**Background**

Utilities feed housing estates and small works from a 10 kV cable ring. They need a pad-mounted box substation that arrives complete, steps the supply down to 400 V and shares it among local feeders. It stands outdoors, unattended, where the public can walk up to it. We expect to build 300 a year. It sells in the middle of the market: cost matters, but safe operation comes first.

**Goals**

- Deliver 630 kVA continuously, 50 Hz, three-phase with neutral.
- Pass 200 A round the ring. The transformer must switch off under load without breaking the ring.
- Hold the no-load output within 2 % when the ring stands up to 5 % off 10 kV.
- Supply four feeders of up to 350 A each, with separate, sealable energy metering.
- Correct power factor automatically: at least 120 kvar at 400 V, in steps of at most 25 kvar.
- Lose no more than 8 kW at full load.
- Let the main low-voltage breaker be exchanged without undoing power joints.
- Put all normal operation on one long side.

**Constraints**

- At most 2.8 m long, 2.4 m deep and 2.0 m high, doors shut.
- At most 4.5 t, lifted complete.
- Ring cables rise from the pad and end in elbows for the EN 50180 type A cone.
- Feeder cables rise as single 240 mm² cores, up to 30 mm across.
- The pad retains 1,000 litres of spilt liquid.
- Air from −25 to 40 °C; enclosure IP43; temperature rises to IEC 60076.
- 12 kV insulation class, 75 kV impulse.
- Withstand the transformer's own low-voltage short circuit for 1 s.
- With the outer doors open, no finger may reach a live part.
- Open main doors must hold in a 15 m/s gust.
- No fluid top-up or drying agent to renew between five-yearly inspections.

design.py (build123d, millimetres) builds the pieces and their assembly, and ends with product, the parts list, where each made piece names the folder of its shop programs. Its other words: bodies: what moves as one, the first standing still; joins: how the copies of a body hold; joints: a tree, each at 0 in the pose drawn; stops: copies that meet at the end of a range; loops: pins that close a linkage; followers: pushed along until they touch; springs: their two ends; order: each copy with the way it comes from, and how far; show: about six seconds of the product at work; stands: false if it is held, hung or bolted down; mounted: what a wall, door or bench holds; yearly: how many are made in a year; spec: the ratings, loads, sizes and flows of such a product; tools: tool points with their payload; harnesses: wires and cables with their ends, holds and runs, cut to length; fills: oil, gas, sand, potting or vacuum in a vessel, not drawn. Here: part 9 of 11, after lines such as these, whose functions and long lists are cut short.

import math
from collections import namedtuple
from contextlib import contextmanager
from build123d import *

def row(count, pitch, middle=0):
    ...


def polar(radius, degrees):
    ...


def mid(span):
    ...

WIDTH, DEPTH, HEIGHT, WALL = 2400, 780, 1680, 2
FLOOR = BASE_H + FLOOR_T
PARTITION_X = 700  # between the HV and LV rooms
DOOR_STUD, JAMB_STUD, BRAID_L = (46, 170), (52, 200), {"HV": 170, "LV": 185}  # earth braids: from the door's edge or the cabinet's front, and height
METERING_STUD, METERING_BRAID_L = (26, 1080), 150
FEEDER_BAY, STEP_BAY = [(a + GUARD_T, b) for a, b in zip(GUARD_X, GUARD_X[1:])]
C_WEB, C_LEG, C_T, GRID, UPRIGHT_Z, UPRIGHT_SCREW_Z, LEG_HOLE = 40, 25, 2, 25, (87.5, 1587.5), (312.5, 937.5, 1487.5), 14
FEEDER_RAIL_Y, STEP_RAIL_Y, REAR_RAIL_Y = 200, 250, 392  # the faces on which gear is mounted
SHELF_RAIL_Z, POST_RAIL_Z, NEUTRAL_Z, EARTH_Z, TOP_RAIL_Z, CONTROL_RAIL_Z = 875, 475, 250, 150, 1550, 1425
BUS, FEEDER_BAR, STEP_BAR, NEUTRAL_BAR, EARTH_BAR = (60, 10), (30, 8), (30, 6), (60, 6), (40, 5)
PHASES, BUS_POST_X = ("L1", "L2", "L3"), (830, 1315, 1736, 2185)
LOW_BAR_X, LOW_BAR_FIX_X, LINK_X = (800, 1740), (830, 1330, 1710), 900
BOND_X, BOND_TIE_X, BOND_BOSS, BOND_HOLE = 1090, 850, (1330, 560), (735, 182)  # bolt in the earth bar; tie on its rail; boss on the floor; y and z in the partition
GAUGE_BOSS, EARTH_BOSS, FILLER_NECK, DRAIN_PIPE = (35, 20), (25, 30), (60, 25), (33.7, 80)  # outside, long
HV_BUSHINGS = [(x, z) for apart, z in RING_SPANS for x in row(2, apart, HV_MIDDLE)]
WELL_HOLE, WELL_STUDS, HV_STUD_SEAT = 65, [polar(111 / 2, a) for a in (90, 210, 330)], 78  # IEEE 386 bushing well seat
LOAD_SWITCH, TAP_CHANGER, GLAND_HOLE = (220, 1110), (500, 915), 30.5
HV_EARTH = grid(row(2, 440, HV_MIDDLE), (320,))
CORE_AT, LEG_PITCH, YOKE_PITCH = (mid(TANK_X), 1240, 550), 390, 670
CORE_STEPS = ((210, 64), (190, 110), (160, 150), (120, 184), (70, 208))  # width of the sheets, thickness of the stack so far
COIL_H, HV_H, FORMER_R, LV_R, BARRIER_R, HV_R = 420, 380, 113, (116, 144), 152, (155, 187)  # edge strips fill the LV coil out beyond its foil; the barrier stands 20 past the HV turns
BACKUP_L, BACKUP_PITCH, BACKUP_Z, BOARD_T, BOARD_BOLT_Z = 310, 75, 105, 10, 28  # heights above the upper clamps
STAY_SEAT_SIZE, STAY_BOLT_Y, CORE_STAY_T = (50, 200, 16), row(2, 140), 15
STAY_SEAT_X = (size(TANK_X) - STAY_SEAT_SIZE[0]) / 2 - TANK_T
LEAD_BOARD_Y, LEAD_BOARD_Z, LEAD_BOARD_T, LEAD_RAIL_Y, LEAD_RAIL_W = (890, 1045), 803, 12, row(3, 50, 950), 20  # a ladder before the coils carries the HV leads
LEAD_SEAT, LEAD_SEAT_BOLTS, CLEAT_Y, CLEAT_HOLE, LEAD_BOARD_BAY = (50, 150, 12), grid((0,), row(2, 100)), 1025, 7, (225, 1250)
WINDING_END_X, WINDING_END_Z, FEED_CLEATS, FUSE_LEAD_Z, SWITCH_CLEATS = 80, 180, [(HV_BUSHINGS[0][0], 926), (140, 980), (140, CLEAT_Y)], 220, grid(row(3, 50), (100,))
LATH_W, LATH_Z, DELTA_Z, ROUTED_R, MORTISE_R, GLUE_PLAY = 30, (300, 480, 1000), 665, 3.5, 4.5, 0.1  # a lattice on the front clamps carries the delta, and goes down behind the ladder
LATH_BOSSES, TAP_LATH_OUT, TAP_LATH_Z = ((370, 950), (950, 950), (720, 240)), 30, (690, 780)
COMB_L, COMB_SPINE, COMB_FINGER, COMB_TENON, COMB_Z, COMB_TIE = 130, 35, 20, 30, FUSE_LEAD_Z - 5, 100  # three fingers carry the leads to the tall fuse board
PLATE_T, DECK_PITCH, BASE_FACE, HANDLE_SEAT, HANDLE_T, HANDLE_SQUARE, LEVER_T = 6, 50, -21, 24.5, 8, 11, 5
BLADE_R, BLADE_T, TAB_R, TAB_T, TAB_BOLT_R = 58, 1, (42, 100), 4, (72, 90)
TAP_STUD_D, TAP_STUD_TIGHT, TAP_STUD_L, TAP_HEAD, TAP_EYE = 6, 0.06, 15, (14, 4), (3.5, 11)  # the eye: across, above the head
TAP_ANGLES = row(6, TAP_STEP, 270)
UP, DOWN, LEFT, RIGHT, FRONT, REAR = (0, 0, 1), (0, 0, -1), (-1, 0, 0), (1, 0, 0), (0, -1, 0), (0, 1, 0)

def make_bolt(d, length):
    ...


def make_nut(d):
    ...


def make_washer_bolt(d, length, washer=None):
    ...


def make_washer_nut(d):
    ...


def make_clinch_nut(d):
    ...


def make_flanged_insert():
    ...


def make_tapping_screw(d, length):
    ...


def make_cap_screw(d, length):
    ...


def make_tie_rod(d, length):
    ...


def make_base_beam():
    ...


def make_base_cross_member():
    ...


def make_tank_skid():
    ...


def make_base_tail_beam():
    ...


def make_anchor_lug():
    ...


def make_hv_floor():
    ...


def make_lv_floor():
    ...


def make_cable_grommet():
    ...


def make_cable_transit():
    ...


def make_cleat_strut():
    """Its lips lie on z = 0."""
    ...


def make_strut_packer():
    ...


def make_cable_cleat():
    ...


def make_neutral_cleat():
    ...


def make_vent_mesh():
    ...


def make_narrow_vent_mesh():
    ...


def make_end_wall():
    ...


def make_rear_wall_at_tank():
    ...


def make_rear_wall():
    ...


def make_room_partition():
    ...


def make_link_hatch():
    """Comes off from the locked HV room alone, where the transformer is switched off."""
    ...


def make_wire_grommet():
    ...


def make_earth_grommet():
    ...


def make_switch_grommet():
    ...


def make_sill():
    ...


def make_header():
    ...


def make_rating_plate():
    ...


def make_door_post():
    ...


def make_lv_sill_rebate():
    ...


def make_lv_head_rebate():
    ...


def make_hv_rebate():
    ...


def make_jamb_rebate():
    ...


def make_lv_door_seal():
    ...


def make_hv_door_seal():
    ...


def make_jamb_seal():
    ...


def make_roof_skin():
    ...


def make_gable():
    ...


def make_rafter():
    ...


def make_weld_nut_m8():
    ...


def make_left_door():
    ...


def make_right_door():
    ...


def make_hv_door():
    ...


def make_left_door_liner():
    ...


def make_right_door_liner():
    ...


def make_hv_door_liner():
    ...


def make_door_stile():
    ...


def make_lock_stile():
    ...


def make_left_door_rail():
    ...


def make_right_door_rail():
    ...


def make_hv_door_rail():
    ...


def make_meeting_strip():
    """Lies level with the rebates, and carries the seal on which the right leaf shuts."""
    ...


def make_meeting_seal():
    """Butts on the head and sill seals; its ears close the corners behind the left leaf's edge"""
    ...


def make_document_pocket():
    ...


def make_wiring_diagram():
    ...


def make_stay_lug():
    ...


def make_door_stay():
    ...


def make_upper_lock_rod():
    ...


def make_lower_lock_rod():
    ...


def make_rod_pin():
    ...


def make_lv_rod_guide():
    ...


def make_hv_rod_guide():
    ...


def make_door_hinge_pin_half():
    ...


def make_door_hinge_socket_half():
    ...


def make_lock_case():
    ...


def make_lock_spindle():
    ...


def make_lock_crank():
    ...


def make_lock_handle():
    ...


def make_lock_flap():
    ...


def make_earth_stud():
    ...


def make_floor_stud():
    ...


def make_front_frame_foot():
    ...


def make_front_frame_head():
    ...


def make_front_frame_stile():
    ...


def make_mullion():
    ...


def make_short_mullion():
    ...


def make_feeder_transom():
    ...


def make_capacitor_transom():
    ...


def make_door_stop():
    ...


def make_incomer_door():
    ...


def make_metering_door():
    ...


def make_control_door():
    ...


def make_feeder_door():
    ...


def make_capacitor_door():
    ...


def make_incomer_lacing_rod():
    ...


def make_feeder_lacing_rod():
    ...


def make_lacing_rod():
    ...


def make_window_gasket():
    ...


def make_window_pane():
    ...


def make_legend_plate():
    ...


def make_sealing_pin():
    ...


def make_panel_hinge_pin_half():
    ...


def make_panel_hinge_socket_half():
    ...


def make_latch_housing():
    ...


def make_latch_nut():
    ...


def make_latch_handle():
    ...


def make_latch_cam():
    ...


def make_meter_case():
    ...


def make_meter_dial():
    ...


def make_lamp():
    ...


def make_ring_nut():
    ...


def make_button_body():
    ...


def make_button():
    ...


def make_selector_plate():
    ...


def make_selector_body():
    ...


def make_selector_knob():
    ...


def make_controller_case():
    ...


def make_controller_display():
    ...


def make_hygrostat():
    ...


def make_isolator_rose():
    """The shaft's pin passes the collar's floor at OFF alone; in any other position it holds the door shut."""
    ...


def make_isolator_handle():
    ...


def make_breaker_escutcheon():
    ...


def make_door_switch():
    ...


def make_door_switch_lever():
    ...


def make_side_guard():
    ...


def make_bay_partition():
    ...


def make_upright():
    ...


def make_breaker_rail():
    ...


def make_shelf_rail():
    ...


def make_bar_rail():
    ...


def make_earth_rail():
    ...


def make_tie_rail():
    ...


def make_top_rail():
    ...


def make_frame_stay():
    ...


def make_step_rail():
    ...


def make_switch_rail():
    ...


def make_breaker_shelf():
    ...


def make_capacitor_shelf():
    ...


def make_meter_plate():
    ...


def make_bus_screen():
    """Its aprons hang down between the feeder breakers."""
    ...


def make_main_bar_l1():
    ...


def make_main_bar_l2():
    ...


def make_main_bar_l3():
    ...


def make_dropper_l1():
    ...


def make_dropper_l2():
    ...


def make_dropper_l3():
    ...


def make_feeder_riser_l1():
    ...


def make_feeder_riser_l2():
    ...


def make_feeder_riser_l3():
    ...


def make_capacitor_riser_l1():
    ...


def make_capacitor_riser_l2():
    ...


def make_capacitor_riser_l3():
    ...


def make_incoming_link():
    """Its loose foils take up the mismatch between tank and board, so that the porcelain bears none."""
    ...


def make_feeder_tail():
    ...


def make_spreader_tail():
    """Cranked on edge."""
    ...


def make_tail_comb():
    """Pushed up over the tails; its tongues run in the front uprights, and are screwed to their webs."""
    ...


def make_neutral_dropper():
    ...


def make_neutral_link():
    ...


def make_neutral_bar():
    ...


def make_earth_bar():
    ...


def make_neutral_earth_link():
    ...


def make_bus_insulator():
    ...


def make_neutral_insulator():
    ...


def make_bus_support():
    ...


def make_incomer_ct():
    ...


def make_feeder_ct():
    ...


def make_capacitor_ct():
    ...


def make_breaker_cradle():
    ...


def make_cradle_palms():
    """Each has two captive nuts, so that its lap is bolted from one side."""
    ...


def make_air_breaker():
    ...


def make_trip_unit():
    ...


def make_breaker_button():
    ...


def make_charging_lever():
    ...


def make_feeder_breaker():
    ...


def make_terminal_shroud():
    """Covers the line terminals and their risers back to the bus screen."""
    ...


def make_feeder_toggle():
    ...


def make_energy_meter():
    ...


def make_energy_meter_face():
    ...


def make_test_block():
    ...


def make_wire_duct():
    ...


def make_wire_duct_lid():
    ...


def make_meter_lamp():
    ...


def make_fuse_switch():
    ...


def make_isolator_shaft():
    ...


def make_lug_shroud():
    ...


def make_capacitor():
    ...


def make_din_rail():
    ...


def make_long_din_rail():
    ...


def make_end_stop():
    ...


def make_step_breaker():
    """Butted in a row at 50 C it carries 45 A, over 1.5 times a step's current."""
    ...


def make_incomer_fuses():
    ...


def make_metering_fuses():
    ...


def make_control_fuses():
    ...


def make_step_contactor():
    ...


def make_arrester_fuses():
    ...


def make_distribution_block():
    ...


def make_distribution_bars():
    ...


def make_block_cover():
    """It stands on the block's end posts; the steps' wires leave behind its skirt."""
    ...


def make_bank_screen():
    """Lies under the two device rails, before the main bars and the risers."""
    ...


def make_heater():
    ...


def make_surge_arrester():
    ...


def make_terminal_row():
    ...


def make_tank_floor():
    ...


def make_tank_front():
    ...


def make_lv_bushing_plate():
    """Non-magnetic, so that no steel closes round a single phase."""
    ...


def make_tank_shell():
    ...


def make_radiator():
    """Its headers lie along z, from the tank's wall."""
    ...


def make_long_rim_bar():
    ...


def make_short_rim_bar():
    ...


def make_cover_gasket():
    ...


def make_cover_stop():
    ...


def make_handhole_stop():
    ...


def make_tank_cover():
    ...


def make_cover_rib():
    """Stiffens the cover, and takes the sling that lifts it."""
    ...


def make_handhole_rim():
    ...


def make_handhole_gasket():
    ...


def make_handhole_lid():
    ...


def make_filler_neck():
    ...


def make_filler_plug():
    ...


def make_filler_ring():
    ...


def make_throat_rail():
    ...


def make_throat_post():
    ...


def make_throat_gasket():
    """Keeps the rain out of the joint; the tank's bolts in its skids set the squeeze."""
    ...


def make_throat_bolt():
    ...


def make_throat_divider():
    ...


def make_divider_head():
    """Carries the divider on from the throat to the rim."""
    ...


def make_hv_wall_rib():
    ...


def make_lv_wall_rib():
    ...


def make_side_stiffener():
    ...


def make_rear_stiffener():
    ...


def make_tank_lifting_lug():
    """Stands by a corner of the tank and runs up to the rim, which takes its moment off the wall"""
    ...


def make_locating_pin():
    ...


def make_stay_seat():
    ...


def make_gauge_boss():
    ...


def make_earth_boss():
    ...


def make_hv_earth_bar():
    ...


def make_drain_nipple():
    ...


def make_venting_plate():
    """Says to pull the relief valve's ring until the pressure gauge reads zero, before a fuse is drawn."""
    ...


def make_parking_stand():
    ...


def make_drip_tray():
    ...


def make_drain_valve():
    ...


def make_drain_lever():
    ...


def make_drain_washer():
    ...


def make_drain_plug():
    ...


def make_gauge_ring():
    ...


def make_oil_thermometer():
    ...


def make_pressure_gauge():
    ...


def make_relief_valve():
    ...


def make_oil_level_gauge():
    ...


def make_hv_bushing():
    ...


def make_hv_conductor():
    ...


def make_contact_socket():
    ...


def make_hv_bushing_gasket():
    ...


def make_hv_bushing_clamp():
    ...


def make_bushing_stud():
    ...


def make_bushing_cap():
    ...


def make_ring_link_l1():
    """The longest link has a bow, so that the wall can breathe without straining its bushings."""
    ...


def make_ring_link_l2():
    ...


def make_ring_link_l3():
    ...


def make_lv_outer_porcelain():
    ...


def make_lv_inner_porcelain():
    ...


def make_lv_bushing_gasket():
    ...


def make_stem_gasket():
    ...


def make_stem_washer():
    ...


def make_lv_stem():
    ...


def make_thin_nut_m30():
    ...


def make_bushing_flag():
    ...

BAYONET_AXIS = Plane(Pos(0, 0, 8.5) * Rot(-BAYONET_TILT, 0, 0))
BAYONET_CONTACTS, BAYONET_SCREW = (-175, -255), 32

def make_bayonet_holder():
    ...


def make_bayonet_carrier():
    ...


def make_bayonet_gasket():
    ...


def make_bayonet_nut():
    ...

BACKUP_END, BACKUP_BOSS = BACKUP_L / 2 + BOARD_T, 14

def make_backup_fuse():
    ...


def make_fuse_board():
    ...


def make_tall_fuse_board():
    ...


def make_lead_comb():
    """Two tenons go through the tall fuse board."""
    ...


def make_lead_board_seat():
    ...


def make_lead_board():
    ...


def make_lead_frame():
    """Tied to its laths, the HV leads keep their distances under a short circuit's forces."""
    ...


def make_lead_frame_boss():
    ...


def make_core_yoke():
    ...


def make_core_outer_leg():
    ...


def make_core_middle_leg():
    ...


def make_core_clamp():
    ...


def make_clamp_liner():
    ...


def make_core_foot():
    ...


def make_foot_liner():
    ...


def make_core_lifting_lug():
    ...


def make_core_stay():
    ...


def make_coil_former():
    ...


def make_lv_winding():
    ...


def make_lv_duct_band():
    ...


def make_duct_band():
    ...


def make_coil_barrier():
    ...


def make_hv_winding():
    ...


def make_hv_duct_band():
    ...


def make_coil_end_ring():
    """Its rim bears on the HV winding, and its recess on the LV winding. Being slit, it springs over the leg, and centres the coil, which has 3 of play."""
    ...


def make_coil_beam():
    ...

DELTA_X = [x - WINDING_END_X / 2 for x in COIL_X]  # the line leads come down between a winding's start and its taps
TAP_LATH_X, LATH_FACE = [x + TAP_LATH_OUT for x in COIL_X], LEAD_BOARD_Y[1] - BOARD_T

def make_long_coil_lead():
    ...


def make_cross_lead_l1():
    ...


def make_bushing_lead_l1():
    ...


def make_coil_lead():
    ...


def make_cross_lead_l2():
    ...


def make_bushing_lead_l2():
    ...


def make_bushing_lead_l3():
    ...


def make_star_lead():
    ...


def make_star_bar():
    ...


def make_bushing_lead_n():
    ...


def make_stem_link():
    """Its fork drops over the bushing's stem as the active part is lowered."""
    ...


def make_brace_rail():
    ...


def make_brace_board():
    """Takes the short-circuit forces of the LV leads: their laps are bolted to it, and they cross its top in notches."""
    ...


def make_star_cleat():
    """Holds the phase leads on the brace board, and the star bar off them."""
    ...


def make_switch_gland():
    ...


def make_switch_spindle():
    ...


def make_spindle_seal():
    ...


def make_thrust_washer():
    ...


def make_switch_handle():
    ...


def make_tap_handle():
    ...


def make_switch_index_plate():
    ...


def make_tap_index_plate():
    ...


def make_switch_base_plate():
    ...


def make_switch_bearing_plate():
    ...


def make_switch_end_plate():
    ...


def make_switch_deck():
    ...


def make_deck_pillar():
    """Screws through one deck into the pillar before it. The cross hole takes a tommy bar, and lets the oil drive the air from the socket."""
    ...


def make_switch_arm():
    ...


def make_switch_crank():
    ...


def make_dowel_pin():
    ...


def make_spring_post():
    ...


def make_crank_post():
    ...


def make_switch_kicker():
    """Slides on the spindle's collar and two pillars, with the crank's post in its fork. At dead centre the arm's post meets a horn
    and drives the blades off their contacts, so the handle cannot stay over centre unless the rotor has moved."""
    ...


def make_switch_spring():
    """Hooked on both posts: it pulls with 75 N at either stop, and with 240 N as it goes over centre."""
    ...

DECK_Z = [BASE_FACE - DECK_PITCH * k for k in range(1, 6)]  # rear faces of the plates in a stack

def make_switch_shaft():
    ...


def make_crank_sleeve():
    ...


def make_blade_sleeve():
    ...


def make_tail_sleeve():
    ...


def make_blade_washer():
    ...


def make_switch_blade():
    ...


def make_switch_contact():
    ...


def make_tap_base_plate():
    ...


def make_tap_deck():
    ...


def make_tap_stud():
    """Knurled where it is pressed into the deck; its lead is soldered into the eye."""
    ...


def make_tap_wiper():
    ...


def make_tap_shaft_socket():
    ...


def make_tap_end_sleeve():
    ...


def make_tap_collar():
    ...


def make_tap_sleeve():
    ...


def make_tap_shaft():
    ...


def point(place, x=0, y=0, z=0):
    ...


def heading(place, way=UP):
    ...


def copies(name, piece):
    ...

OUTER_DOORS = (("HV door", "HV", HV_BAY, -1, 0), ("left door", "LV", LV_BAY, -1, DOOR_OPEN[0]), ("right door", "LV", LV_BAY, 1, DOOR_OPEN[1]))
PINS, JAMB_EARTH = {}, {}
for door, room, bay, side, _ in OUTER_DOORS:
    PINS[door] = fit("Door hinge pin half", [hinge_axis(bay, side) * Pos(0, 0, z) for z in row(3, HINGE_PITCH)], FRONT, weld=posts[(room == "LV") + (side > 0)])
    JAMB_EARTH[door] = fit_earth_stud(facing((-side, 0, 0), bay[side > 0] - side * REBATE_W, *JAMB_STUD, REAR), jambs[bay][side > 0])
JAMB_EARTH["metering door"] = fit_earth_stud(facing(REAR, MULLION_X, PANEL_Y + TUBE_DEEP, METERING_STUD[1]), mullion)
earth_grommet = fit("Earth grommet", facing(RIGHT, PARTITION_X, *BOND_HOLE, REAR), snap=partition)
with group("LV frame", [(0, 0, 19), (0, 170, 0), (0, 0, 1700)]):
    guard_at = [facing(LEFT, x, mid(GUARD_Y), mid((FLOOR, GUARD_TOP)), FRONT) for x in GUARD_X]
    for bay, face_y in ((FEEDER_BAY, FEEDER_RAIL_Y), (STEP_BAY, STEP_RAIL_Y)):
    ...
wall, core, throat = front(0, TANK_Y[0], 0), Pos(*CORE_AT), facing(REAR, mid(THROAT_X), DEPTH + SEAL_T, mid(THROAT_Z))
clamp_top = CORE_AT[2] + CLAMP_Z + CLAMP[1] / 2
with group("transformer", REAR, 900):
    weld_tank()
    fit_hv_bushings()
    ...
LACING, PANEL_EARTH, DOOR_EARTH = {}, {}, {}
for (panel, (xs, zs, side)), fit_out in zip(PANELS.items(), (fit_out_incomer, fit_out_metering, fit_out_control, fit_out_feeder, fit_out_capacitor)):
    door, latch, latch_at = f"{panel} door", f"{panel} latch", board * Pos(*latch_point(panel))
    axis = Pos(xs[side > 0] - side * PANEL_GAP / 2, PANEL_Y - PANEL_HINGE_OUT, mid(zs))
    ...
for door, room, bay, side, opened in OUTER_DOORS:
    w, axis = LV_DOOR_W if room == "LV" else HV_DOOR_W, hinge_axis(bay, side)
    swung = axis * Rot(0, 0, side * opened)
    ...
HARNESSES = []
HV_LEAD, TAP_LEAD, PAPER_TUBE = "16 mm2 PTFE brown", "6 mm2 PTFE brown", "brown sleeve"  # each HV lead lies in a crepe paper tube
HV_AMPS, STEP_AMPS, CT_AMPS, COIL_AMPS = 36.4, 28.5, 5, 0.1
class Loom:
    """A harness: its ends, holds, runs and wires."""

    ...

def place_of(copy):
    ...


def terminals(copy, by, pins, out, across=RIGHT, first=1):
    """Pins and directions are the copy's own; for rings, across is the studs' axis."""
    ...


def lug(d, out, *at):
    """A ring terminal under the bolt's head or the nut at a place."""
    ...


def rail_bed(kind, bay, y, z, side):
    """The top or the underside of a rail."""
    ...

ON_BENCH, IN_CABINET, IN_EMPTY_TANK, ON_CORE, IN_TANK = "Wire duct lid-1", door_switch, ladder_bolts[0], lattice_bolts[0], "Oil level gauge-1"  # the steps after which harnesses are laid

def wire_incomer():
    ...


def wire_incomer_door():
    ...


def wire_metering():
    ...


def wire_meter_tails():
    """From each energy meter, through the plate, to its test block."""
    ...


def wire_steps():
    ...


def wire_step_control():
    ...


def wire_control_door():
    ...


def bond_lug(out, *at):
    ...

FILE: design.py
def wire_earths():
    """Each bond bears 20 kA for a second."""
    loom, face, z, rise = Loom("Main earth", IN_CABINET), REAR_RAIL_Y - EARTH_BAR[1], BOND_HOLE[1], 50
    bed, y = rail_bed("Earth rail", FEEDER_BAY, REAR_RAIL_Y, EARTH_Z, UP), REAR_RAIL_Y + C_LEG / 2
    tank = loom.leave("tank", {**bond_lug(DOWN, *point(wall, *HV_EARTH[1], EARTH_BOSS[1])), "fitted_in_place": True})
    tank = tank.go(z=z + 26).slant(x=PARTITION_X - 75, y=BOND_HOLE[0], z=z).go(x=PARTITION_X - WALL / 2).hold(by=earth_grommet)
    tank = tank.go(x=BOND_TIE_X - 70).slant(y=y, z=bed[2] + 12).tie(bed, x=BOND_TIE_X).go(x=BOND_TIE_X + 70)
    floor = loom.leave("floor", bond_lug(RIGHT, *BOND_BOSS, FLOOR)).go(x=BOND_BOSS[0] + 125).slant(x=LOW_BAR_FIX_X[1] + 130, y=480, z=EARTH_Z + rise)
    for name, x, reach, other in (("tank", BOND_X, -90, tank), ("floor", LOW_BAR_FIX_X[1], 90, floor)):
        loom.leave(f"bar_{name}", bond_lug((reach, 0, rise), x, face, EARTH_Z)).slant(x=x + reach, y=face - 10, z=EARTH_Z + rise).meet(other)
        loom.wire("PE", "150 mm2 green-yellow", 0, f"bar_{name}.1", f"{name}.1")


def winding_end(phase, way):
    """The start (1) or the finish (-1) of an HV winding, brought out at its front."""
    return terminals(f"HV winding-{phase + 1}", "lead", [(-way * WINDING_END_X, -math.sqrt(HV_R[1] ** 2 - WINDING_END_X ** 2), way * WINDING_END_Z)], FRONT)


def bayonet_terminal(phase, side):
    """The upper (-1) or the lower (1) screw of a bayonet holder."""
    axis = BAYONET_AXIS.location
    return terminals(f"Bayonet holder-{phase + 1}", "ring M6", [point(axis, -1.5, side * BAYONET_SCREW, BAYONET_CONTACTS[side > 0])], heading(axis, REAR), LEFT)


def switch_tab(phase, side):
    return point(switch_at, side * TAB_BOLT_R[1], 0, DECK_Z[phase + 1] + PLATE_T + TAB_T)


def wire_ring():
    """Laid while a fitter can still stand in the tank; the upper ends wait for the switch."""
    loom = Loom("Ring leads", IN_EMPTY_TANK, PAPER_TUBE)
    for k, (name, (x, y)) in enumerate(zip(PHASES, FEED_CLEATS)):
        way, tab = loom.leave(f"ring_{name}", lug(10, LEFT if k else UP, *point(wall, *HV_BUSHINGS[2 * k], -HV_STUD_SEAT))), switch_tab(k, -1)
        way = way.go(x=way.at.X - 45).slant(x=x, y=y, z=way.at.Z + 60 * k) if k else way.slant(y=y, z=LEAD_BOARD_Z - 8)
        way = way.go(z=LEAD_BOARD_Z + LEAD_BOARD_T / 2).hold(by="Lead board-1")
        way.go(z=870).meet(loom.leave(f"switch_{name}", {**lug(6, DOWN, *tab), "after": IN_TANK}).slant(y=tab[1] - 6, z=1000))
        loom.wire(f"HV Ring {name}", HV_LEAD, HV_AMPS, f"ring_{name}.1", f"switch_{name}.1")


def wire_fuses():
    loom, over, fuse_z = Loom("Fuse leads", IN_TANK, PAPER_TUBE), clamp_top + FUSE_LEAD_Z, clamp_top + BACKUP_Z
    (left, right), comb = row(2, 2 * BACKUP_END, CORE_AT[0]), ("Lead comb-1", "z", clamp_top + COMB_Z)
    for k, (name, fuse_y) in enumerate(zip(PHASES, row(3, -BACKUP_PITCH, CORE_AT[1]))):
        tab, cleat, lower = switch_tab(k, 1), point(switch_at, *SWITCH_CLEATS[k], DECK_Z[4] + PLATE_T / 2), bayonet_terminal(k, 1)
        way = loom.leave(f"switch_{name}", lug(6, UP, *tab)).slant(y=tab[1] - 6, z=over).go(x=cleat[0], y=cleat[1]).hold(by="Switch end plate-1")
        way = way.go(y=cleat[1] + 25 * (3 - k)).slant(x=left - COMB_L, y=fuse_y).tie(comb, x=left - COMB_TIE).go(x=left + BOARD_T / 2).hold(by="Tall fuse board-1")
        way = way.go(x=left + 50).slant(x=right - 70, z=fuse_z + 50)
        way.meet(loom.leave(f"backup_in_{name}", lug(8, UP, right, fuse_y, fuse_z)).slant(x=right + 6, z=way.at.Z))
        way = loom.leave(f"bayonet_{name}", {**lower, "out": list(REAR)}).go(y=fuse_y - 45) if k < 2 else loom.leave(f"bayonet_{name}", lower).slant(y=1088, z=1186).go(x=left - 14)
        way.meet(loom.leave(f"backup_out_{name}", lug(8, UP, left, fuse_y, fuse_z)).slant(x=left - 6, z=fuse_z + 50))
        loom.wire(f"HV Switched {name}", HV_LEAD, HV_AMPS, f"switch_{name}.1", f"backup_in_{name}.1")
        loom.wire(f"HV Backed {name}", HV_LEAD, HV_AMPS, f"backup_out_{name}.1", f"bayonet_{name}.1")


LATTICE = "Lead frame-1", "y", LATH_FACE


def wire_delta():
    """On the bench, at each corner of the delta, a sleeve is crimped on a line lead, a winding's start and another's finish."""
    loom, lath_y, (bottom, low, high) = Loom("Delta leads", ON_CORE, PAPER_TUBE), LATH_FACE - 4, LATH_Z
    for k, (name, x) in enumerate(zip(PHASES, DELTA_X)):
        start = loom.leave(f"start_{name}", winding_end(k, 1)).go(y=CLEAT_Y).slant(x=x, z=DELTA_Z + 45)
        landing, *ties = ((375, 328), (560, 610), (760, 800, 1010))[k]
        way = loom.leave(f"bayonet_{name}", {**bayonet_terminal(k, -1), "out": list(DOWN), "after": IN_TANK})
        way = way.go(z=high + 20 + 30 * k).slant(x=landing, y=lath_y, z=high).comb([], LATTICE, ties)
        way = way.go(x=x).tie(LATTICE, z=high - 70).tie(LATTICE, z=high - 175).slant(y=CLEAT_Y, z=DELTA_Z + 90).take(start)
        corner = loom.leave(f"delta_{name}", {"by": "splice", "at": [x, CLEAT_Y, DELTA_Z], "along": list(DOWN)})
        way.meet(corner)
        finish = f"finish_{PHASES[k - 1]}"
        link = loom.leave(finish, winding_end((k - 1) % 3, -1)).go(y=lath_y)
        if k:
            link = link.go(z=low).tie(LATTICE, x=link.at.X + 60).go(x=x)
        else:
            link = link.go(z=bottom).comb([], LATTICE, (1130, 880, 620, 360)).go(x=x).tie(LATTICE, z=mid((bottom, low)))
        corner.meet(link.tie(LATTICE, z=low + 70).slant(y=CLEAT_Y, z=DELTA_Z - 65))
        loom.wire(f"HV Winding {name}", HV_LEAD, HV_AMPS, f"bayonet_{name}.1", f"delta_{name}.1")
        loom.wire(f"HV Winding {name}", HV_LEAD, round(HV_AMPS / math.sqrt(3)), f"start_{name}.1", f"delta_{name}.1", f"{finish}.1")


def wire_taps():
    """Tied to the lattice on the bench; in the tank their ends are laid over the ladder, within an arm's reach of the rim."""
    top = LEAD_BOARD_Z + LEAD_BOARD_T + 7
    for k, (name, x, ties) in enumerate(zip(PHASES, TAP_LATH_X, ((550, 450), (450, 640), (450, 640, 850, 1030)))):
        loom, side, studs = Loom(f"Tap leads {name}", ON_CORE), 1 if x > TAP_CHANGER[0] else -1, []
        for n, reach in enumerate((65, 55, 30, 30, 55, 65), 1):
            stud = f"Tap stud-{len(TAP_ANGLES) * (2 - k) + n}"
            knee = point(place_of(stud), reach, 0, TAP_EYE[1])
            studs.append(loom.leave(f"stud{n}", terminals(stud, "solder", [(TAP_STUD_D / 2, 0, TAP_EYE[1])], RIGHT, UP)).slant(x=knee[0], z=knee[2]).go(z=top))
            loom.wire(f"Tap {name} {n}", TAP_LEAD, round(HV_AMPS / math.sqrt(3)) * (n in (3, 4)), f"stud{n}.1", f"coil.{n}")
        first, *others = studs[::side]
        way = first.comb(others, ("Lead board-1", "z", LEAD_BOARD_Z + LEAD_BOARD_T), ties)
        for late in (*loom.ends.values(), *[hold for hold in loom.holds.values() if "tie" in hold]):
            late["after"] = "@active part"
        way = way.go(x=x - side * 45, z=top + 55).slant(x=x, y=LATH_FACE - 6).tie(LATTICE, z=mid(TAP_LATH_Z) - 10)
        taps = terminals(f"HV winding-{k + 1}", "lead", [(u, -HV_R[1], 0) for u in row(6, 6)], (0, *polar(1, 130)))
        way.go(z=TAP_LATH_Z[0] - 20).meet(loom.leave("coil", taps).slant(y=CLEAT_Y, z=CORE_AT[2] + 33))


def wire_core():
    loom = Loom("Core earth", IN_TANK)  # the core's only earth: a tab between its sheets
    tab = loom.leave("core", terminals("Core yoke-2", "solder", [(LEG_PITCH, CORE_STEPS[0][0] / 2, 0)], REAR)).go(z=clamp_top + 40)
    tab.meet(loom.leave("tank", lug(12, LEFT, CORE_AT[0] + STAY_SEAT_X, CORE_AT[1] + STAY_BOLT_Y[0], clamp_top + CORE_STAY_T)).slant(x=CORE_AT[0] + STAY_SEAT_X - 45, z=clamp_top + CORE_STAY_T + 4))
    loom.wire("PE", TAP_LEAD, 0, "core.1", "tank.1")


for wire_up in (wire_ring, wire_fuses, wire_delta, wire_taps, wire_core, wire_steps, wire_earths, wire_incomer, wire_incomer_door, wire_metering, wire_meter_tails, wire_step_control, wire_control_door):
    wire_up()
for door, length, out in (*[(door, BRAID_L[room], UP) for door, room, *_ in OUTER_DOORS], ("metering door", METERING_BRAID_L, DOWN)):
    (door_stud, door_at), (jamb_stud, jamb_at) = DOOR_EARTH[door], JAMB_EARTH[door]
    HARNESSES.append({
        "name": f"Earth braid of the {door}",
        "ends": {"door": {"on": door_stud, "by": "ring M6", "at": point(door_at), "out": list(out), "row": heading(door_at)},
                 "jamb": {"on": jamb_stud, "by": "ring M6", "at": point(jamb_at), "out": list(out), "row": heading(jamb_at)}},
        "runs": [["jamb", length, "door"]],
        "wires": [["PE", "jamb.1", "door.1", "6 mm2 flex grey"]]})


if __name__ == "__main__":
    assembly = Compound(children=[
        *copies("Base beam", make_base_beam()),  # Base beam
        *copies("Base cross member", make_base_cross_member()),  # Base cross member
        *copies("Tank skid", make_tank_skid()),  # Tank skid
        *copies("Base tail beam", make_base_tail_beam()),  # Base tail beam
        *copies("Anchor lug", make_anchor_lug()),  # Anchor lug
        *copies("HV floor", make_hv_floor()),  # HV floor
        *copies("LV floor", make_lv_floor()),  # LV floor
        *copies("Cleat strut", make_cleat_strut()),  # Cleat strut
        *copies("Strut packer", make_strut_packer()),  # Strut packer
        *copies("Floor stud", make_floor_stud()),  # Floor stud
        *copies("End wall", make_end_wall()),  # End wall
        *copies("Room partition", make_room_partition()),  # Room partition
        *copies("Rear wall at tank", make_rear_wall_at_tank()),  # Rear wall at tank
        *copies("Rear wall", make_rear_wall()),  # Rear wall
        *copies("Sill", make_sill()),  # Sill
        *copies("Door post", make_door_post()),  # Door post
        *copies("Header", make_header()),  # Header
        *copies("HV rebate", make_hv_rebate()),  # HV rebate
        *copies("Jamb rebate", make_jamb_rebate()),  # Jamb rebate
        *copies("LV sill rebate", make_lv_sill_rebate()),  # LV sill rebate
        *copies("LV head rebate", make_lv_head_rebate()),  # LV head rebate
        *copies("Front frame stile", make_front_frame_stile()),  # Front frame stile
        *copies("Front frame foot", make_front_frame_foot()),  # Front frame foot
        *copies("Front frame head", make_front_frame_head()),  # Front frame head
        *copies("Mullion", make_mullion()),  # Mullion
        *copies("Feeder transom", make_feeder_transom()),  # Feeder transom
        *copies("Capacitor transom", make_capacitor_transom()),  # Capacitor transom
        *copies("Short mullion", make_short_mullion()),  # Short mullion
        *copies("Door stop", make_door_stop()),  # Door stop
        *copies("Frame stay", make_frame_stay()),  # Frame stay
        *copies("Door hinge pin half", make_door_hinge_pin_half()),  # Door hinge pin half
        *copies("Earth stud", make_earth_stud()),  # Earth stud
        *copies("Nut M6", make_nut(6)),  # Nut M6
        *copies("Panel hinge pin half", make_panel_hinge_pin_half()),  # Panel hinge pin half
        *copies("Earth boss", make_earth_boss()),  # Earth boss
        *copies("Washer bolt M10x20", make_washer_bolt(10, 20)),  # Washer bolt M10x20
        *copies("Earth grommet", make_earth_grommet()),  # Earth grommet
        *copies("Switch grommet", make_switch_grommet()),  # Switch grommet
        *copies("Cable grommet", make_cable_grommet()),  # Cable grommet
        *copies("Cable transit", make_cable_transit()),  # Cable transit
        *copies("Cable cleat", make_cable_cleat()),  # Cable cleat
        *copies("Neutral cleat", make_neutral_cleat()),  # Neutral cleat
        *copies("Vent mesh", make_vent_mesh()),  # Vent mesh
        *copies("Upright", make_upright()),  # Upright
        *copies("Shelf rail", make_shelf_rail()),  # Shelf rail
        *copies("Tapping screw 6.3x16", make_tapping_screw(6.3, 16)),  # Tapping screw 6.3x16
        *copies("Bus support", make_bus_support()),  # Bus support
        *copies("Tapping screw 6.3x25", make_tapping_screw(6.3, 25)),  # Tapping screw 6.3x25
        *copies("Neutral insulator", make_neutral_insulator()),  # Neutral insulator
        *copies("Bus insulator", make_bus_insulator()),  # Bus insulator
        *copies("Bolt M10x16", make_bolt(10, 16)),  # Bolt M10x16
        *copies("Earth rail", make_earth_rail()),  # Earth rail

        *copies("Clinch nut M10", make_clinch_nut(10)),  # Clinch nut M10
        *copies("Bar rail", make_bar_rail()),  # Bar rail
        *copies("Breaker rail", make_breaker_rail()),  # Breaker rail
        *copies("Top rail", make_top_rail()),  # Top rail
        *copies("Tie rail", make_tie_rail()),  # Tie rail
        *copies("Breaker shelf", make_breaker_shelf()),  # Breaker shelf
        *copies("Clinch nut M8", make_clinch_nut(8)),  # Clinch nut M8
        *copies("Side guard", make_side_guard()),  # Side guard
        *copies("Bay partition", make_bay_partition()),  # Bay partition
        *copies("Step rail", make_step_rail()),  # Step rail
        *copies("Switch rail", make_switch_rail()),  # Switch rail
        *copies("Capacitor shelf", make_capacitor_shelf()),  # Capacitor shelf
        *copies("Clinch nut M12", make_clinch_nut(12)),  # Clinch nut M12
        *copies("Heater", make_heater()),  # Heater
        *copies("Tapping screw 4.2x9.5", make_tapping_screw(4.2, 9.5)),  # Tapping screw 4.2x9.5
        *copies("Capacitor", make_capacitor()),  # Capacitor
        *copies("Nut M12", make_nut(12)),  # Nut M12
        *copies("Bolt M5x12", make_bolt(5, 12)),  # Bolt M5x12
        *copies("Main bar L1", make_main_bar_l1()),  # Main bar L1
        *copies("Main bar L2", make_main_bar_l2()),  # Main bar L2
        *copies("Main bar L3", make_main_bar_l3()),  # Main bar L3
        *copies("Bolt M10x25", make_bolt(10, 25)),  # Bolt M10x25
        *copies("Earth bar", make_earth_bar()),  # Earth bar
        *copies("Neutral earth link", make_neutral_earth_link()),  # Neutral earth link
        *copies("Washer bolt M10x25", make_washer_bolt(10, 25)),  # Washer bolt M10x25
        *copies("Neutral bar", make_neutral_bar()),  # Neutral bar
        *copies("Bolt M10x20", make_bolt(10, 20)),  # Bolt M10x20
        *copies("Breaker cradle", make_breaker_cradle()),  # Breaker cradle
        *copies("Air breaker", make_air_breaker()),  # Air breaker
        *copies("Breaker off button", make_breaker_button()),  # Breaker off button
        *copies("Breaker on button", make_breaker_button()),  # Breaker on button
        *copies("Charging lever", make_charging_lever()),  # Charging lever
        *copies("Cradle palms", make_cradle_palms()),  # Cradle palms
        *copies("Trip unit", make_trip_unit()),  # Trip unit
        *copies("Washer bolt M8x16", make_washer_bolt(8, 16)),  # Washer bolt M8x16
        *copies("Feeder breaker", make_feeder_breaker()),  # Feeder breaker
        *copies("Feeder toggle", make_feeder_toggle()),  # Feeder toggle
        *copies("Cap screw M5x35", make_cap_screw(5, 35)),  # Cap screw M5x35
        *copies("Fuse switch", make_fuse_switch()),  # Fuse switch
        *copies("Isolator shaft", make_isolator_shaft()),  # Isolator shaft
        *copies("Feeder riser L1", make_feeder_riser_l1()),  # Feeder riser L1
        *copies("Capacitor riser L1", make_capacitor_riser_l1()),  # Capacitor riser L1
        *copies("Capacitor CT", make_capacitor_ct()),  # Capacitor CT
        *copies("Washer bolt M10x30", make_washer_bolt(10, 30)),  # Washer bolt M10x30
        *copies("Feeder riser L2", make_feeder_riser_l2()),  # Feeder riser L2
        *copies("Capacitor riser L2", make_capacitor_riser_l2()),  # Capacitor riser L2
        *copies("Feeder riser L3", make_feeder_riser_l3()),  # Feeder riser L3
        *copies("Capacitor riser L3", make_capacitor_riser_l3()),  # Capacitor riser L3
        *copies("Dropper L1", make_dropper_l1()),  # Dropper L1
        *copies("Washer bolt M10x35", make_washer_bolt(10, 35)),  # Washer bolt M10x35
        *copies("Washer bolt M10x40", make_washer_bolt(10, 40)),  # Washer bolt M10x40
        *copies("Dropper L2", make_dropper_l2()),  # Dropper L2
        *copies("Dropper L3", make_dropper_l3()),  # Dropper L3
        *copies("Washer bolt M12x40", make_washer_bolt(12, 40)),  # Washer bolt M12x40
        *copies("Spreader tail", make_spreader_tail()),  # Spreader tail
        *copies("Feeder CT", make_feeder_ct()),  # Feeder CT
        *copies("Feeder tail", make_feeder_tail()),  # Feeder tail
        *copies("Tail comb", make_tail_comb()),  # Tail comb
        *copies("Bus screen", make_bus_screen()),  # Bus screen
        *copies("Tapping screw 6.3x38", make_tapping_screw(6.3, 38)),  # Tapping screw 6.3x38
        *copies("Terminal shroud", make_terminal_shroud()),  # Terminal shroud
        *copies("Lug shroud", make_lug_shroud()),  # Lug shroud
        *copies("Bank screen", make_bank_screen()),  # Bank screen
        *copies("DIN rail", make_din_rail()),  # DIN rail
        *copies("End stop", make_end_stop()),  # End stop
        *copies("Step contactor", make_step_contactor()),  # Step contactor
        *copies("Tapping screw 4.2x13", make_tapping_screw(4.2, 13)),  # Tapping screw 4.2x13
        *copies("Step breaker", make_step_breaker()),  # Step breaker
        *copies("Distribution block", make_distribution_block()),  # Distribution block
        *copies("Distribution bars", make_distribution_bars()),  # Distribution bars
        *copies("Control fuses", make_control_fuses()),  # Control fuses
        *copies("Terminal row", make_terminal_row()),  # Terminal row
        *copies("Long DIN rail", make_long_din_rail()),  # Long DIN rail
        *copies("Incomer fuses", make_incomer_fuses()),  # Incomer fuses
        *copies("Metering fuses", make_metering_fuses()),  # Metering fuses
        *copies("Arrester fuses", make_arrester_fuses()),  # Arrester fuses
        *copies("Surge arrester", make_surge_arrester()),  # Surge arrester
        *copies("Bolt M8x16", make_bolt(8, 16)),  # Bolt M8x16
        *copies("Washer nut M8", make_washer_nut(8)),  # Washer nut M8
        *copies("Meter plate", make_meter_plate()),  # Meter plate
        *copies("Wire grommet", make_wire_grommet()),  # Wire grommet
        *copies("Meter lamp", make_meter_lamp()),  # Meter lamp
        *copies("Test block", make_test_block()),  # Test block
        *copies("Energy meter", make_energy_meter()),  # Energy meter
        *copies("Energy meter face", make_energy_meter_face()),  # Energy meter face
        *copies("Wire duct", make_wire_duct()),  # Wire duct
        *copies("Wire duct lid", make_wire_duct_lid()),  # Wire duct lid
        *copies("Block cover", make_block_cover()),  # Block cover
        *copies("Tank floor", make_tank_floor()),  # Tank floor
        *copies("Locating pin", make_locating_pin()),  # Locating pin
        *copies("Tank shell", make_tank_shell()),  # Tank shell
        *copies("Lead board seat", make_lead_board_seat()),  # Lead board seat
        *copies("Stay seat", make_stay_seat()),  # Stay seat
        *copies("Tank front", make_tank_front()),  # Tank front
        *copies("LV bushing plate", make_lv_bushing_plate()),  # LV bushing plate
        *copies("Rear stiffener", make_rear_stiffener()),  # Rear stiffener
        *copies("Radiator", make_radiator()),  # Radiator
        *copies("Long rim bar", make_long_rim_bar()),  # Long rim bar
        *copies("Short rim bar", make_short_rim_bar()),  # Short rim bar
        *copies("Cover stop", make_cover_stop()),  # Cover stop
        *copies("Tank lifting lug", make_tank_lifting_lug()),  # Tank lifting lug
        *copies("Side stiffener", make_side_stiffener()),  # Side stiffener
        *copies("Throat divider", make_throat_divider()),  # Throat divider
        *copies("HV wall rib", make_hv_wall_rib()),  # HV wall rib
        *copies("LV wall rib", make_lv_wall_rib()),  # LV wall rib
        *copies("Divider head", make_divider_head()),  # Divider head
        *copies("Throat rail", make_throat_rail()),  # Throat rail
        *copies("Throat post", make_throat_post()),  # Throat post
        *copies("Bushing stud", make_bushing_stud()),  # Bushing stud
        *copies("Gauge boss", make_gauge_boss()),  # Gauge boss
        *copies("Drain nipple", make_drain_nipple()),  # Drain nipple
        *copies("Parking stand", make_parking_stand()),  # Parking stand
        *copies("Drip tray", make_drip_tray()),  # Drip tray
        *copies("HV bushing gasket", make_hv_bushing_gasket()),  # HV bushing gasket
        *copies("HV conductor", make_hv_conductor()),  # HV conductor
        *copies("HV bushing", make_hv_bushing()),  # HV bushing
        *copies("Contact socket", make_contact_socket()),  # Contact socket
        *copies("HV bushing clamp", make_hv_bushing_clamp()),  # HV bushing clamp
        *copies("Nut M10", make_nut(10)),  # Nut M10
        *copies("Bushing cap", make_bushing_cap()),  # Bushing cap
        *copies("Ring link L1", make_ring_link_l1()),  # Ring link L1
        *copies("Ring link L2", make_ring_link_l2()),  # Ring link L2
        *copies("Ring link L3", make_ring_link_l3()),  # Ring link L3
        *copies("Washer nut M10", make_washer_nut(10)),  # Washer nut M10
        *copies("Lead board", make_lead_board()),  # Lead board
        *copies("LV bushing gasket", make_lv_bushing_gasket()),  # LV bushing gasket
        *copies("LV outer porcelain", make_lv_outer_porcelain()),  # LV outer porcelain
        *copies("LV inner porcelain", make_lv_inner_porcelain()),  # LV inner porcelain
        *copies("LV stem", make_lv_stem()),  # LV stem
        *copies("Stem gasket", make_stem_gasket()),  # Stem gasket
        *copies("Stem washer", make_stem_washer()),  # Stem washer
        *copies("Thin nut M30", make_thin_nut_m30()),  # Thin nut M30
        *copies("Bushing flag", make_bushing_flag()),  # Bushing flag
        *copies("Bolt M8x40", make_bolt(8, 40)),  # Bolt M8x40
        *copies("Switch gland", make_switch_gland()),  # Switch gland
        *copies("Tap base plate", make_tap_base_plate()),  # Tap base plate
        *copies("Switch spindle", make_switch_spindle()),  # Switch spindle
        *copies("Tap shaft socket", make_tap_shaft_socket()),  # Tap shaft socket
        *copies("Spindle seal", make_spindle_seal()),  # Spindle seal
        *copies("Tap shaft", make_tap_shaft()),  # Tap shaft
        *copies("Deck pillar", make_deck_pillar()),  # Deck pillar
        *copies("Tap end sleeve", make_tap_end_sleeve()),  # Tap end sleeve
        *copies("Tap deck", make_tap_deck()),  # Tap deck
        *copies("Tap stud", make_tap_stud()),  # Tap stud
        *copies("Tap wiper", make_tap_wiper()),  # Tap wiper
        *copies("Tap sleeve", make_tap_sleeve()),  # Tap sleeve
        *copies("Tap collar", make_tap_collar()),  # Tap collar
        *copies("Tap index plate", make_tap_index_plate()),  # Tap index plate
        *copies("Thrust washer", make_thrust_washer()),  # Thrust washer
        *copies("Tap handle", make_tap_handle()),  # Tap handle
        *copies("Dowel pin", make_dowel_pin()),  # Dowel pin
        *copies("Bolt M6x30", make_bolt(6, 30)),  # Bolt M6x30
        *copies("Bolt M6x20", make_bolt(6, 20)),  # Bolt M6x20
        *copies("Core foot", make_core_foot()),  # Core foot
        *copies("Foot liner", make_foot_liner()),  # Foot liner
        *copies("Core yoke", make_core_yoke()),  # Core yoke
        *copies("Core middle leg", make_core_middle_leg()),  # Core middle leg
        *copies("Core outer leg", make_core_outer_leg()),  # Core outer leg
        *copies("Core clamp", make_core_clamp()),  # Core clamp
        *copies("Lead frame boss", make_lead_frame_boss()),  # Lead frame boss
        *copies("Clamp liner", make_clamp_liner()),  # Clamp liner
        *copies("Tie rod M16x270", make_tie_rod(16, 270)),  # Tie rod M16x270
        *copies("Nut M16", make_nut(16)),  # Nut M16
        *copies("Bolt M16x25", make_bolt(16, 25)),  # Bolt M16x25
        *copies("Coil beam", make_coil_beam()),  # Coil beam
        *copies("Coil end ring", make_coil_end_ring()),  # Coil end ring
        *copies("Coil former", make_coil_former()),  # Coil former
        *copies("LV winding", make_lv_winding()),  # LV winding
        *copies("LV duct band", make_lv_duct_band()),  # LV duct band
        *copies("Long coil lead", make_long_coil_lead()),  # Long coil lead
        *copies("Star lead", make_star_lead()),  # Star lead
        *copies("Duct band", make_duct_band()),  # Duct band
        *copies("Coil barrier", make_coil_barrier()),  # Coil barrier
        *copies("HV winding", make_hv_winding()),  # HV winding
        *copies("HV duct band", make_hv_duct_band()),  # HV duct band
        *copies("Coil lead", make_coil_lead()),  # Coil lead
        *copies("Core lifting lug", make_core_lifting_lug()),  # Core lifting lug
        *copies("Brace rail", make_brace_rail()),  # Brace rail
        *copies("Core stay", make_core_stay()),  # Core stay
        *copies("Tie rod M16x580", make_tie_rod(16, 580)),  # Tie rod M16x580
        *copies("Bolt M16x20", make_bolt(16, 20)),  # Bolt M16x20
        *copies("Cross lead L1", make_cross_lead_l1()),  # Cross lead L1
        *copies("Bushing lead L1", make_bushing_lead_l1()),  # Bushing lead L1
        *copies("Cross lead L2", make_cross_lead_l2()),  # Cross lead L2
        *copies("Bushing lead L2", make_bushing_lead_l2()),  # Bushing lead L2
        *copies("Bushing lead L3", make_bushing_lead_l3()),  # Bushing lead L3
        *copies("Star bar", make_star_bar()),  # Star bar
        *copies("Bushing lead N", make_bushing_lead_n()),  # Bushing lead N
        *copies("Stem link", make_stem_link()),  # Stem link
        *copies("Brace board", make_brace_board()),  # Brace board
        *copies("Star cleat", make_star_cleat()),  # Star cleat
        *copies("Lead frame", make_lead_frame()),  # Lead frame
        *copies("Bolt M12x30", make_bolt(12, 30)),  # Bolt M12x30
        *copies("Switch base plate", make_switch_base_plate()),  # Switch base plate
        *copies("Switch kicker", make_switch_kicker()),  # Switch kicker
        *copies("Switch arm", make_switch_arm()),  # Switch arm
        *copies("Spring post", make_spring_post()),  # Spring post
        *copies("Switch shaft", make_switch_shaft()),  # Switch shaft
        *copies("Switch crank", make_switch_crank()),  # Switch crank
        *copies("Crank post", make_crank_post()),  # Crank post
        *copies("Switch spring", make_switch_spring()),  # Switch spring
        *copies("Switch bearing plate", make_switch_bearing_plate()),  # Switch bearing plate
        *copies("Crank sleeve", make_crank_sleeve()),  # Crank sleeve
        *copies("Switch blade", make_switch_blade()),  # Switch blade
        *copies("Blade washer", make_blade_washer()),  # Blade washer
        *copies("Switch deck", make_switch_deck()),  # Switch deck
        *copies("Flanged insert", make_flanged_insert()),  # Flanged insert
        *copies("Switch contact", make_switch_contact()),  # Switch contact
        *copies("Bolt M6x12", make_bolt(6, 12)),  # Bolt M6x12
        *copies("Blade sleeve", make_blade_sleeve()),  # Blade sleeve
        *copies("Tail sleeve", make_tail_sleeve()),  # Tail sleeve
        *copies("Switch end plate", make_switch_end_plate()),  # Switch end plate
        *copies("Switch index plate", make_switch_index_plate()),  # Switch index plate
        *copies("Switch handle", make_switch_handle()),  # Switch handle
        *copies("Bayonet holder", make_bayonet_holder()),  # Bayonet holder
        *copies("Bayonet gasket", make_bayonet_gasket()),  # Bayonet gasket
        *copies("Bayonet nut", make_bayonet_nut()),  # Bayonet nut
        *copies("Bayonet carrier", make_bayonet_carrier()),  # Bayonet carrier
        *copies("Tall fuse board", make_tall_fuse_board()),  # Tall fuse board
        *copies("Lead comb", make_lead_comb()),  # Lead comb
        *copies("Backup fuse", make_backup_fuse()),  # Backup fuse
        *copies("Fuse board", make_fuse_board()),  # Fuse board
        *copies("Oil level gauge", make_oil_level_gauge()),  # Oil level gauge
        *copies("Gauge ring", make_gauge_ring()),  # Gauge ring
        *copies("Oil thermometer", make_oil_thermometer()),  # Oil thermometer
        *copies("Pressure gauge", make_pressure_gauge()),  # Pressure gauge
        *copies("Relief valve", make_relief_valve()),  # Relief valve
        *copies("Venting plate", make_venting_plate()),  # Venting plate
        *copies("Drain washer", make_drain_washer()),  # Drain washer
        *copies("Drain valve", make_drain_valve()),  # Drain valve
        *copies("Drain lever", make_drain_lever()),  # Drain lever
        *copies("Drain plug", make_drain_plug()),  # Drain plug
        *copies("HV earth bar", make_hv_earth_bar()),  # HV earth bar
        *copies("Cover gasket", make_cover_gasket()),  # Cover gasket
        *copies("Tank cover", make_tank_cover()),  # Tank cover
        *copies("Handhole rim", make_handhole_rim()),  # Handhole rim
        *copies("Handhole stop", make_handhole_stop()),  # Handhole stop
        *copies("Filler neck", make_filler_neck()),  # Filler neck
        *copies("Cover rib", make_cover_rib()),  # Cover rib
        *copies("Handhole gasket", make_handhole_gasket()),  # Handhole gasket
        *copies("Handhole lid", make_handhole_lid()),  # Handhole lid
        *copies("Bolt M8x20", make_bolt(8, 20)),  # Bolt M8x20
        *copies("Filler ring", make_filler_ring()),  # Filler ring
        *copies("Filler plug", make_filler_plug()),  # Filler plug
        *copies("Throat gasket", make_throat_gasket()),  # Throat gasket
        *copies("Bolt M16x35", make_bolt(16, 35)),  # Bolt M16x35
        *copies("Throat bolt", make_throat_bolt()),  # Throat bolt
        *copies("Incoming link", make_incoming_link()),  # Incoming link
        *copies("Incomer CT", make_incomer_ct()),  # Incomer CT
        *copies("Neutral link", make_neutral_link()),  # Neutral link
        *copies("Washer nut M12", make_washer_nut(12)),  # Washer nut M12
        *copies("Bolt M12x40", make_bolt(12, 40)),  # Bolt M12x40
        *copies("Neutral dropper", make_neutral_dropper()),  # Neutral dropper
        *copies("Bolt M12x35", make_bolt(12, 35)),  # Bolt M12x35
        *copies("Link hatch", make_link_hatch()),  # Link hatch
        *copies("Incomer door", make_incomer_door()),  # Incomer door
        *copies("Panel hinge socket half", make_panel_hinge_socket_half()),  # Panel hinge socket half
        *copies("Incomer lacing rod", make_incomer_lacing_rod()),  # Incomer lacing rod
        *copies("Meter case", make_meter_case()),  # Meter case
        *copies("Meter dial", make_meter_dial()),  # Meter dial
        *copies("Selector body", make_selector_body()),  # Selector body
        *copies("Selector plate", make_selector_plate()),  # Selector plate
        *copies("Selector knob", make_selector_knob()),  # Selector knob
        *copies("Red lamp", make_lamp()),  # Red lamp
        *copies("Lamp nut", make_ring_nut()),  # Lamp nut
        *copies("Green lamp", make_lamp()),  # Green lamp
        *copies("Button body", make_button_body()),  # Button body
        *copies("Green button", make_button()),  # Green button
        *copies("Red button", make_button()),  # Red button
        *copies("Button nut", make_ring_nut()),  # Button nut
        *copies("Breaker escutcheon", make_breaker_escutcheon()),  # Breaker escutcheon
        *copies("Legend plate", make_legend_plate()),  # Legend plate
        *copies("Latch housing", make_latch_housing()),  # Latch housing
        *copies("Latch handle", make_latch_handle()),  # Latch handle
        *copies("Latch nut", make_latch_nut()),  # Latch nut
        *copies("Latch cam", make_latch_cam()),  # Latch cam
        *copies("Metering door", make_metering_door()),  # Metering door
        *copies("Sealing pin", make_sealing_pin()),  # Sealing pin
        *copies("Window gasket", make_window_gasket()),  # Window gasket
        *copies("Window pane", make_window_pane()),  # Window pane
        *copies("Control door", make_control_door()),  # Control door
        *copies("Lacing rod", make_lacing_rod()),  # Lacing rod
        *copies("Controller case", make_controller_case()),  # Controller case
        *copies("Controller display", make_controller_display()),  # Controller display
        *copies("Hygrostat", make_hygrostat()),  # Hygrostat
        *copies("Isolator rose", make_isolator_rose()),  # Isolator rose
        *copies("Isolator handle", make_isolator_handle()),  # Isolator handle
        *copies("Feeder door", make_feeder_door()),  # Feeder door
        *copies("Feeder lacing rod", make_feeder_lacing_rod()),  # Feeder lacing rod
        *copies("Capacitor door", make_capacitor_door()),  # Capacitor door
        *copies("White lamp", make_lamp()),  # White lamp
        *copies("Door switch", make_door_switch()),  # Door switch
        *copies("Door switch lever", make_door_switch_lever()),  # Door switch lever
        *copies("Tapping screw 4.2x16", make_tapping_screw(4.2, 16)),  # Tapping screw 4.2x16
        *copies("Rating plate", make_rating_plate()),  # Rating plate
        *copies("HV door seal", make_hv_door_seal()),  # HV door seal
        *copies("Jamb seal", make_jamb_seal()),  # Jamb seal
        *copies("LV door seal", make_lv_door_seal()),  # LV door seal
        *copies("HV door", make_hv_door()),  # HV door
        *copies("Door hinge socket half", make_door_hinge_socket_half()),  # Door hinge socket half
        *copies("Narrow vent mesh", make_narrow_vent_mesh()),  # Narrow vent mesh
        *copies("HV door liner", make_hv_door_liner()),  # HV door liner
        *copies("Door stile", make_door_stile()),  # Door stile
        *copies("Lock stile", make_lock_stile()),  # Lock stile
        *copies("HV door rail", make_hv_door_rail()),  # HV door rail
        *copies("Lock case", make_lock_case()),  # Lock case
        *copies("Lock spindle", make_lock_spindle()),  # Lock spindle
        *copies("Lock handle", make_lock_handle()),  # Lock handle
        *copies("Lock flap", make_lock_flap()),  # Lock flap
        *copies("Lock crank", make_lock_crank()),  # Lock crank
        *copies("Lower lock rod", make_lower_lock_rod()),  # Lower lock rod
        *copies("HV rod guide", make_hv_rod_guide()),  # HV rod guide
        *copies("Rod pin", make_rod_pin()),  # Rod pin
        *copies("Upper lock rod", make_upper_lock_rod()),  # Upper lock rod
        *copies("Left door", make_left_door()),  # Left door
        *copies("Left door liner", make_left_door_liner()),  # Left door liner
        *copies("Left door rail", make_left_door_rail()),  # Left door rail
        *copies("Stay lug", make_stay_lug()),  # Stay lug
        *copies("Meeting strip", make_meeting_strip()),  # Meeting strip
        *copies("Meeting seal", make_meeting_seal()),  # Meeting seal
        *copies("Document pocket", make_document_pocket()),  # Document pocket
        *copies("Wiring diagram", make_wiring_diagram()),  # Wiring diagram
        *copies("Door stay", make_door_stay()),  # Door stay
        *copies("Right door", make_right_door()),  # Right door
        *copies("Right door liner", make_right_door_liner()),  # Right door liner
        *copies("Right door rail", make_right_door_rail()),  # Right door rail
        *copies("LV rod guide", make_lv_rod_guide()),  # LV rod guide
        *copies("Roof skin", make_roof_skin()),  # Roof skin
        *copies("Gable", make_gable()),  # Gable
        *copies("Rafter", make_rafter()),  # Rafter
        *copies("Weld nut M8", make_weld_nut_m8()),  # Weld nut M8
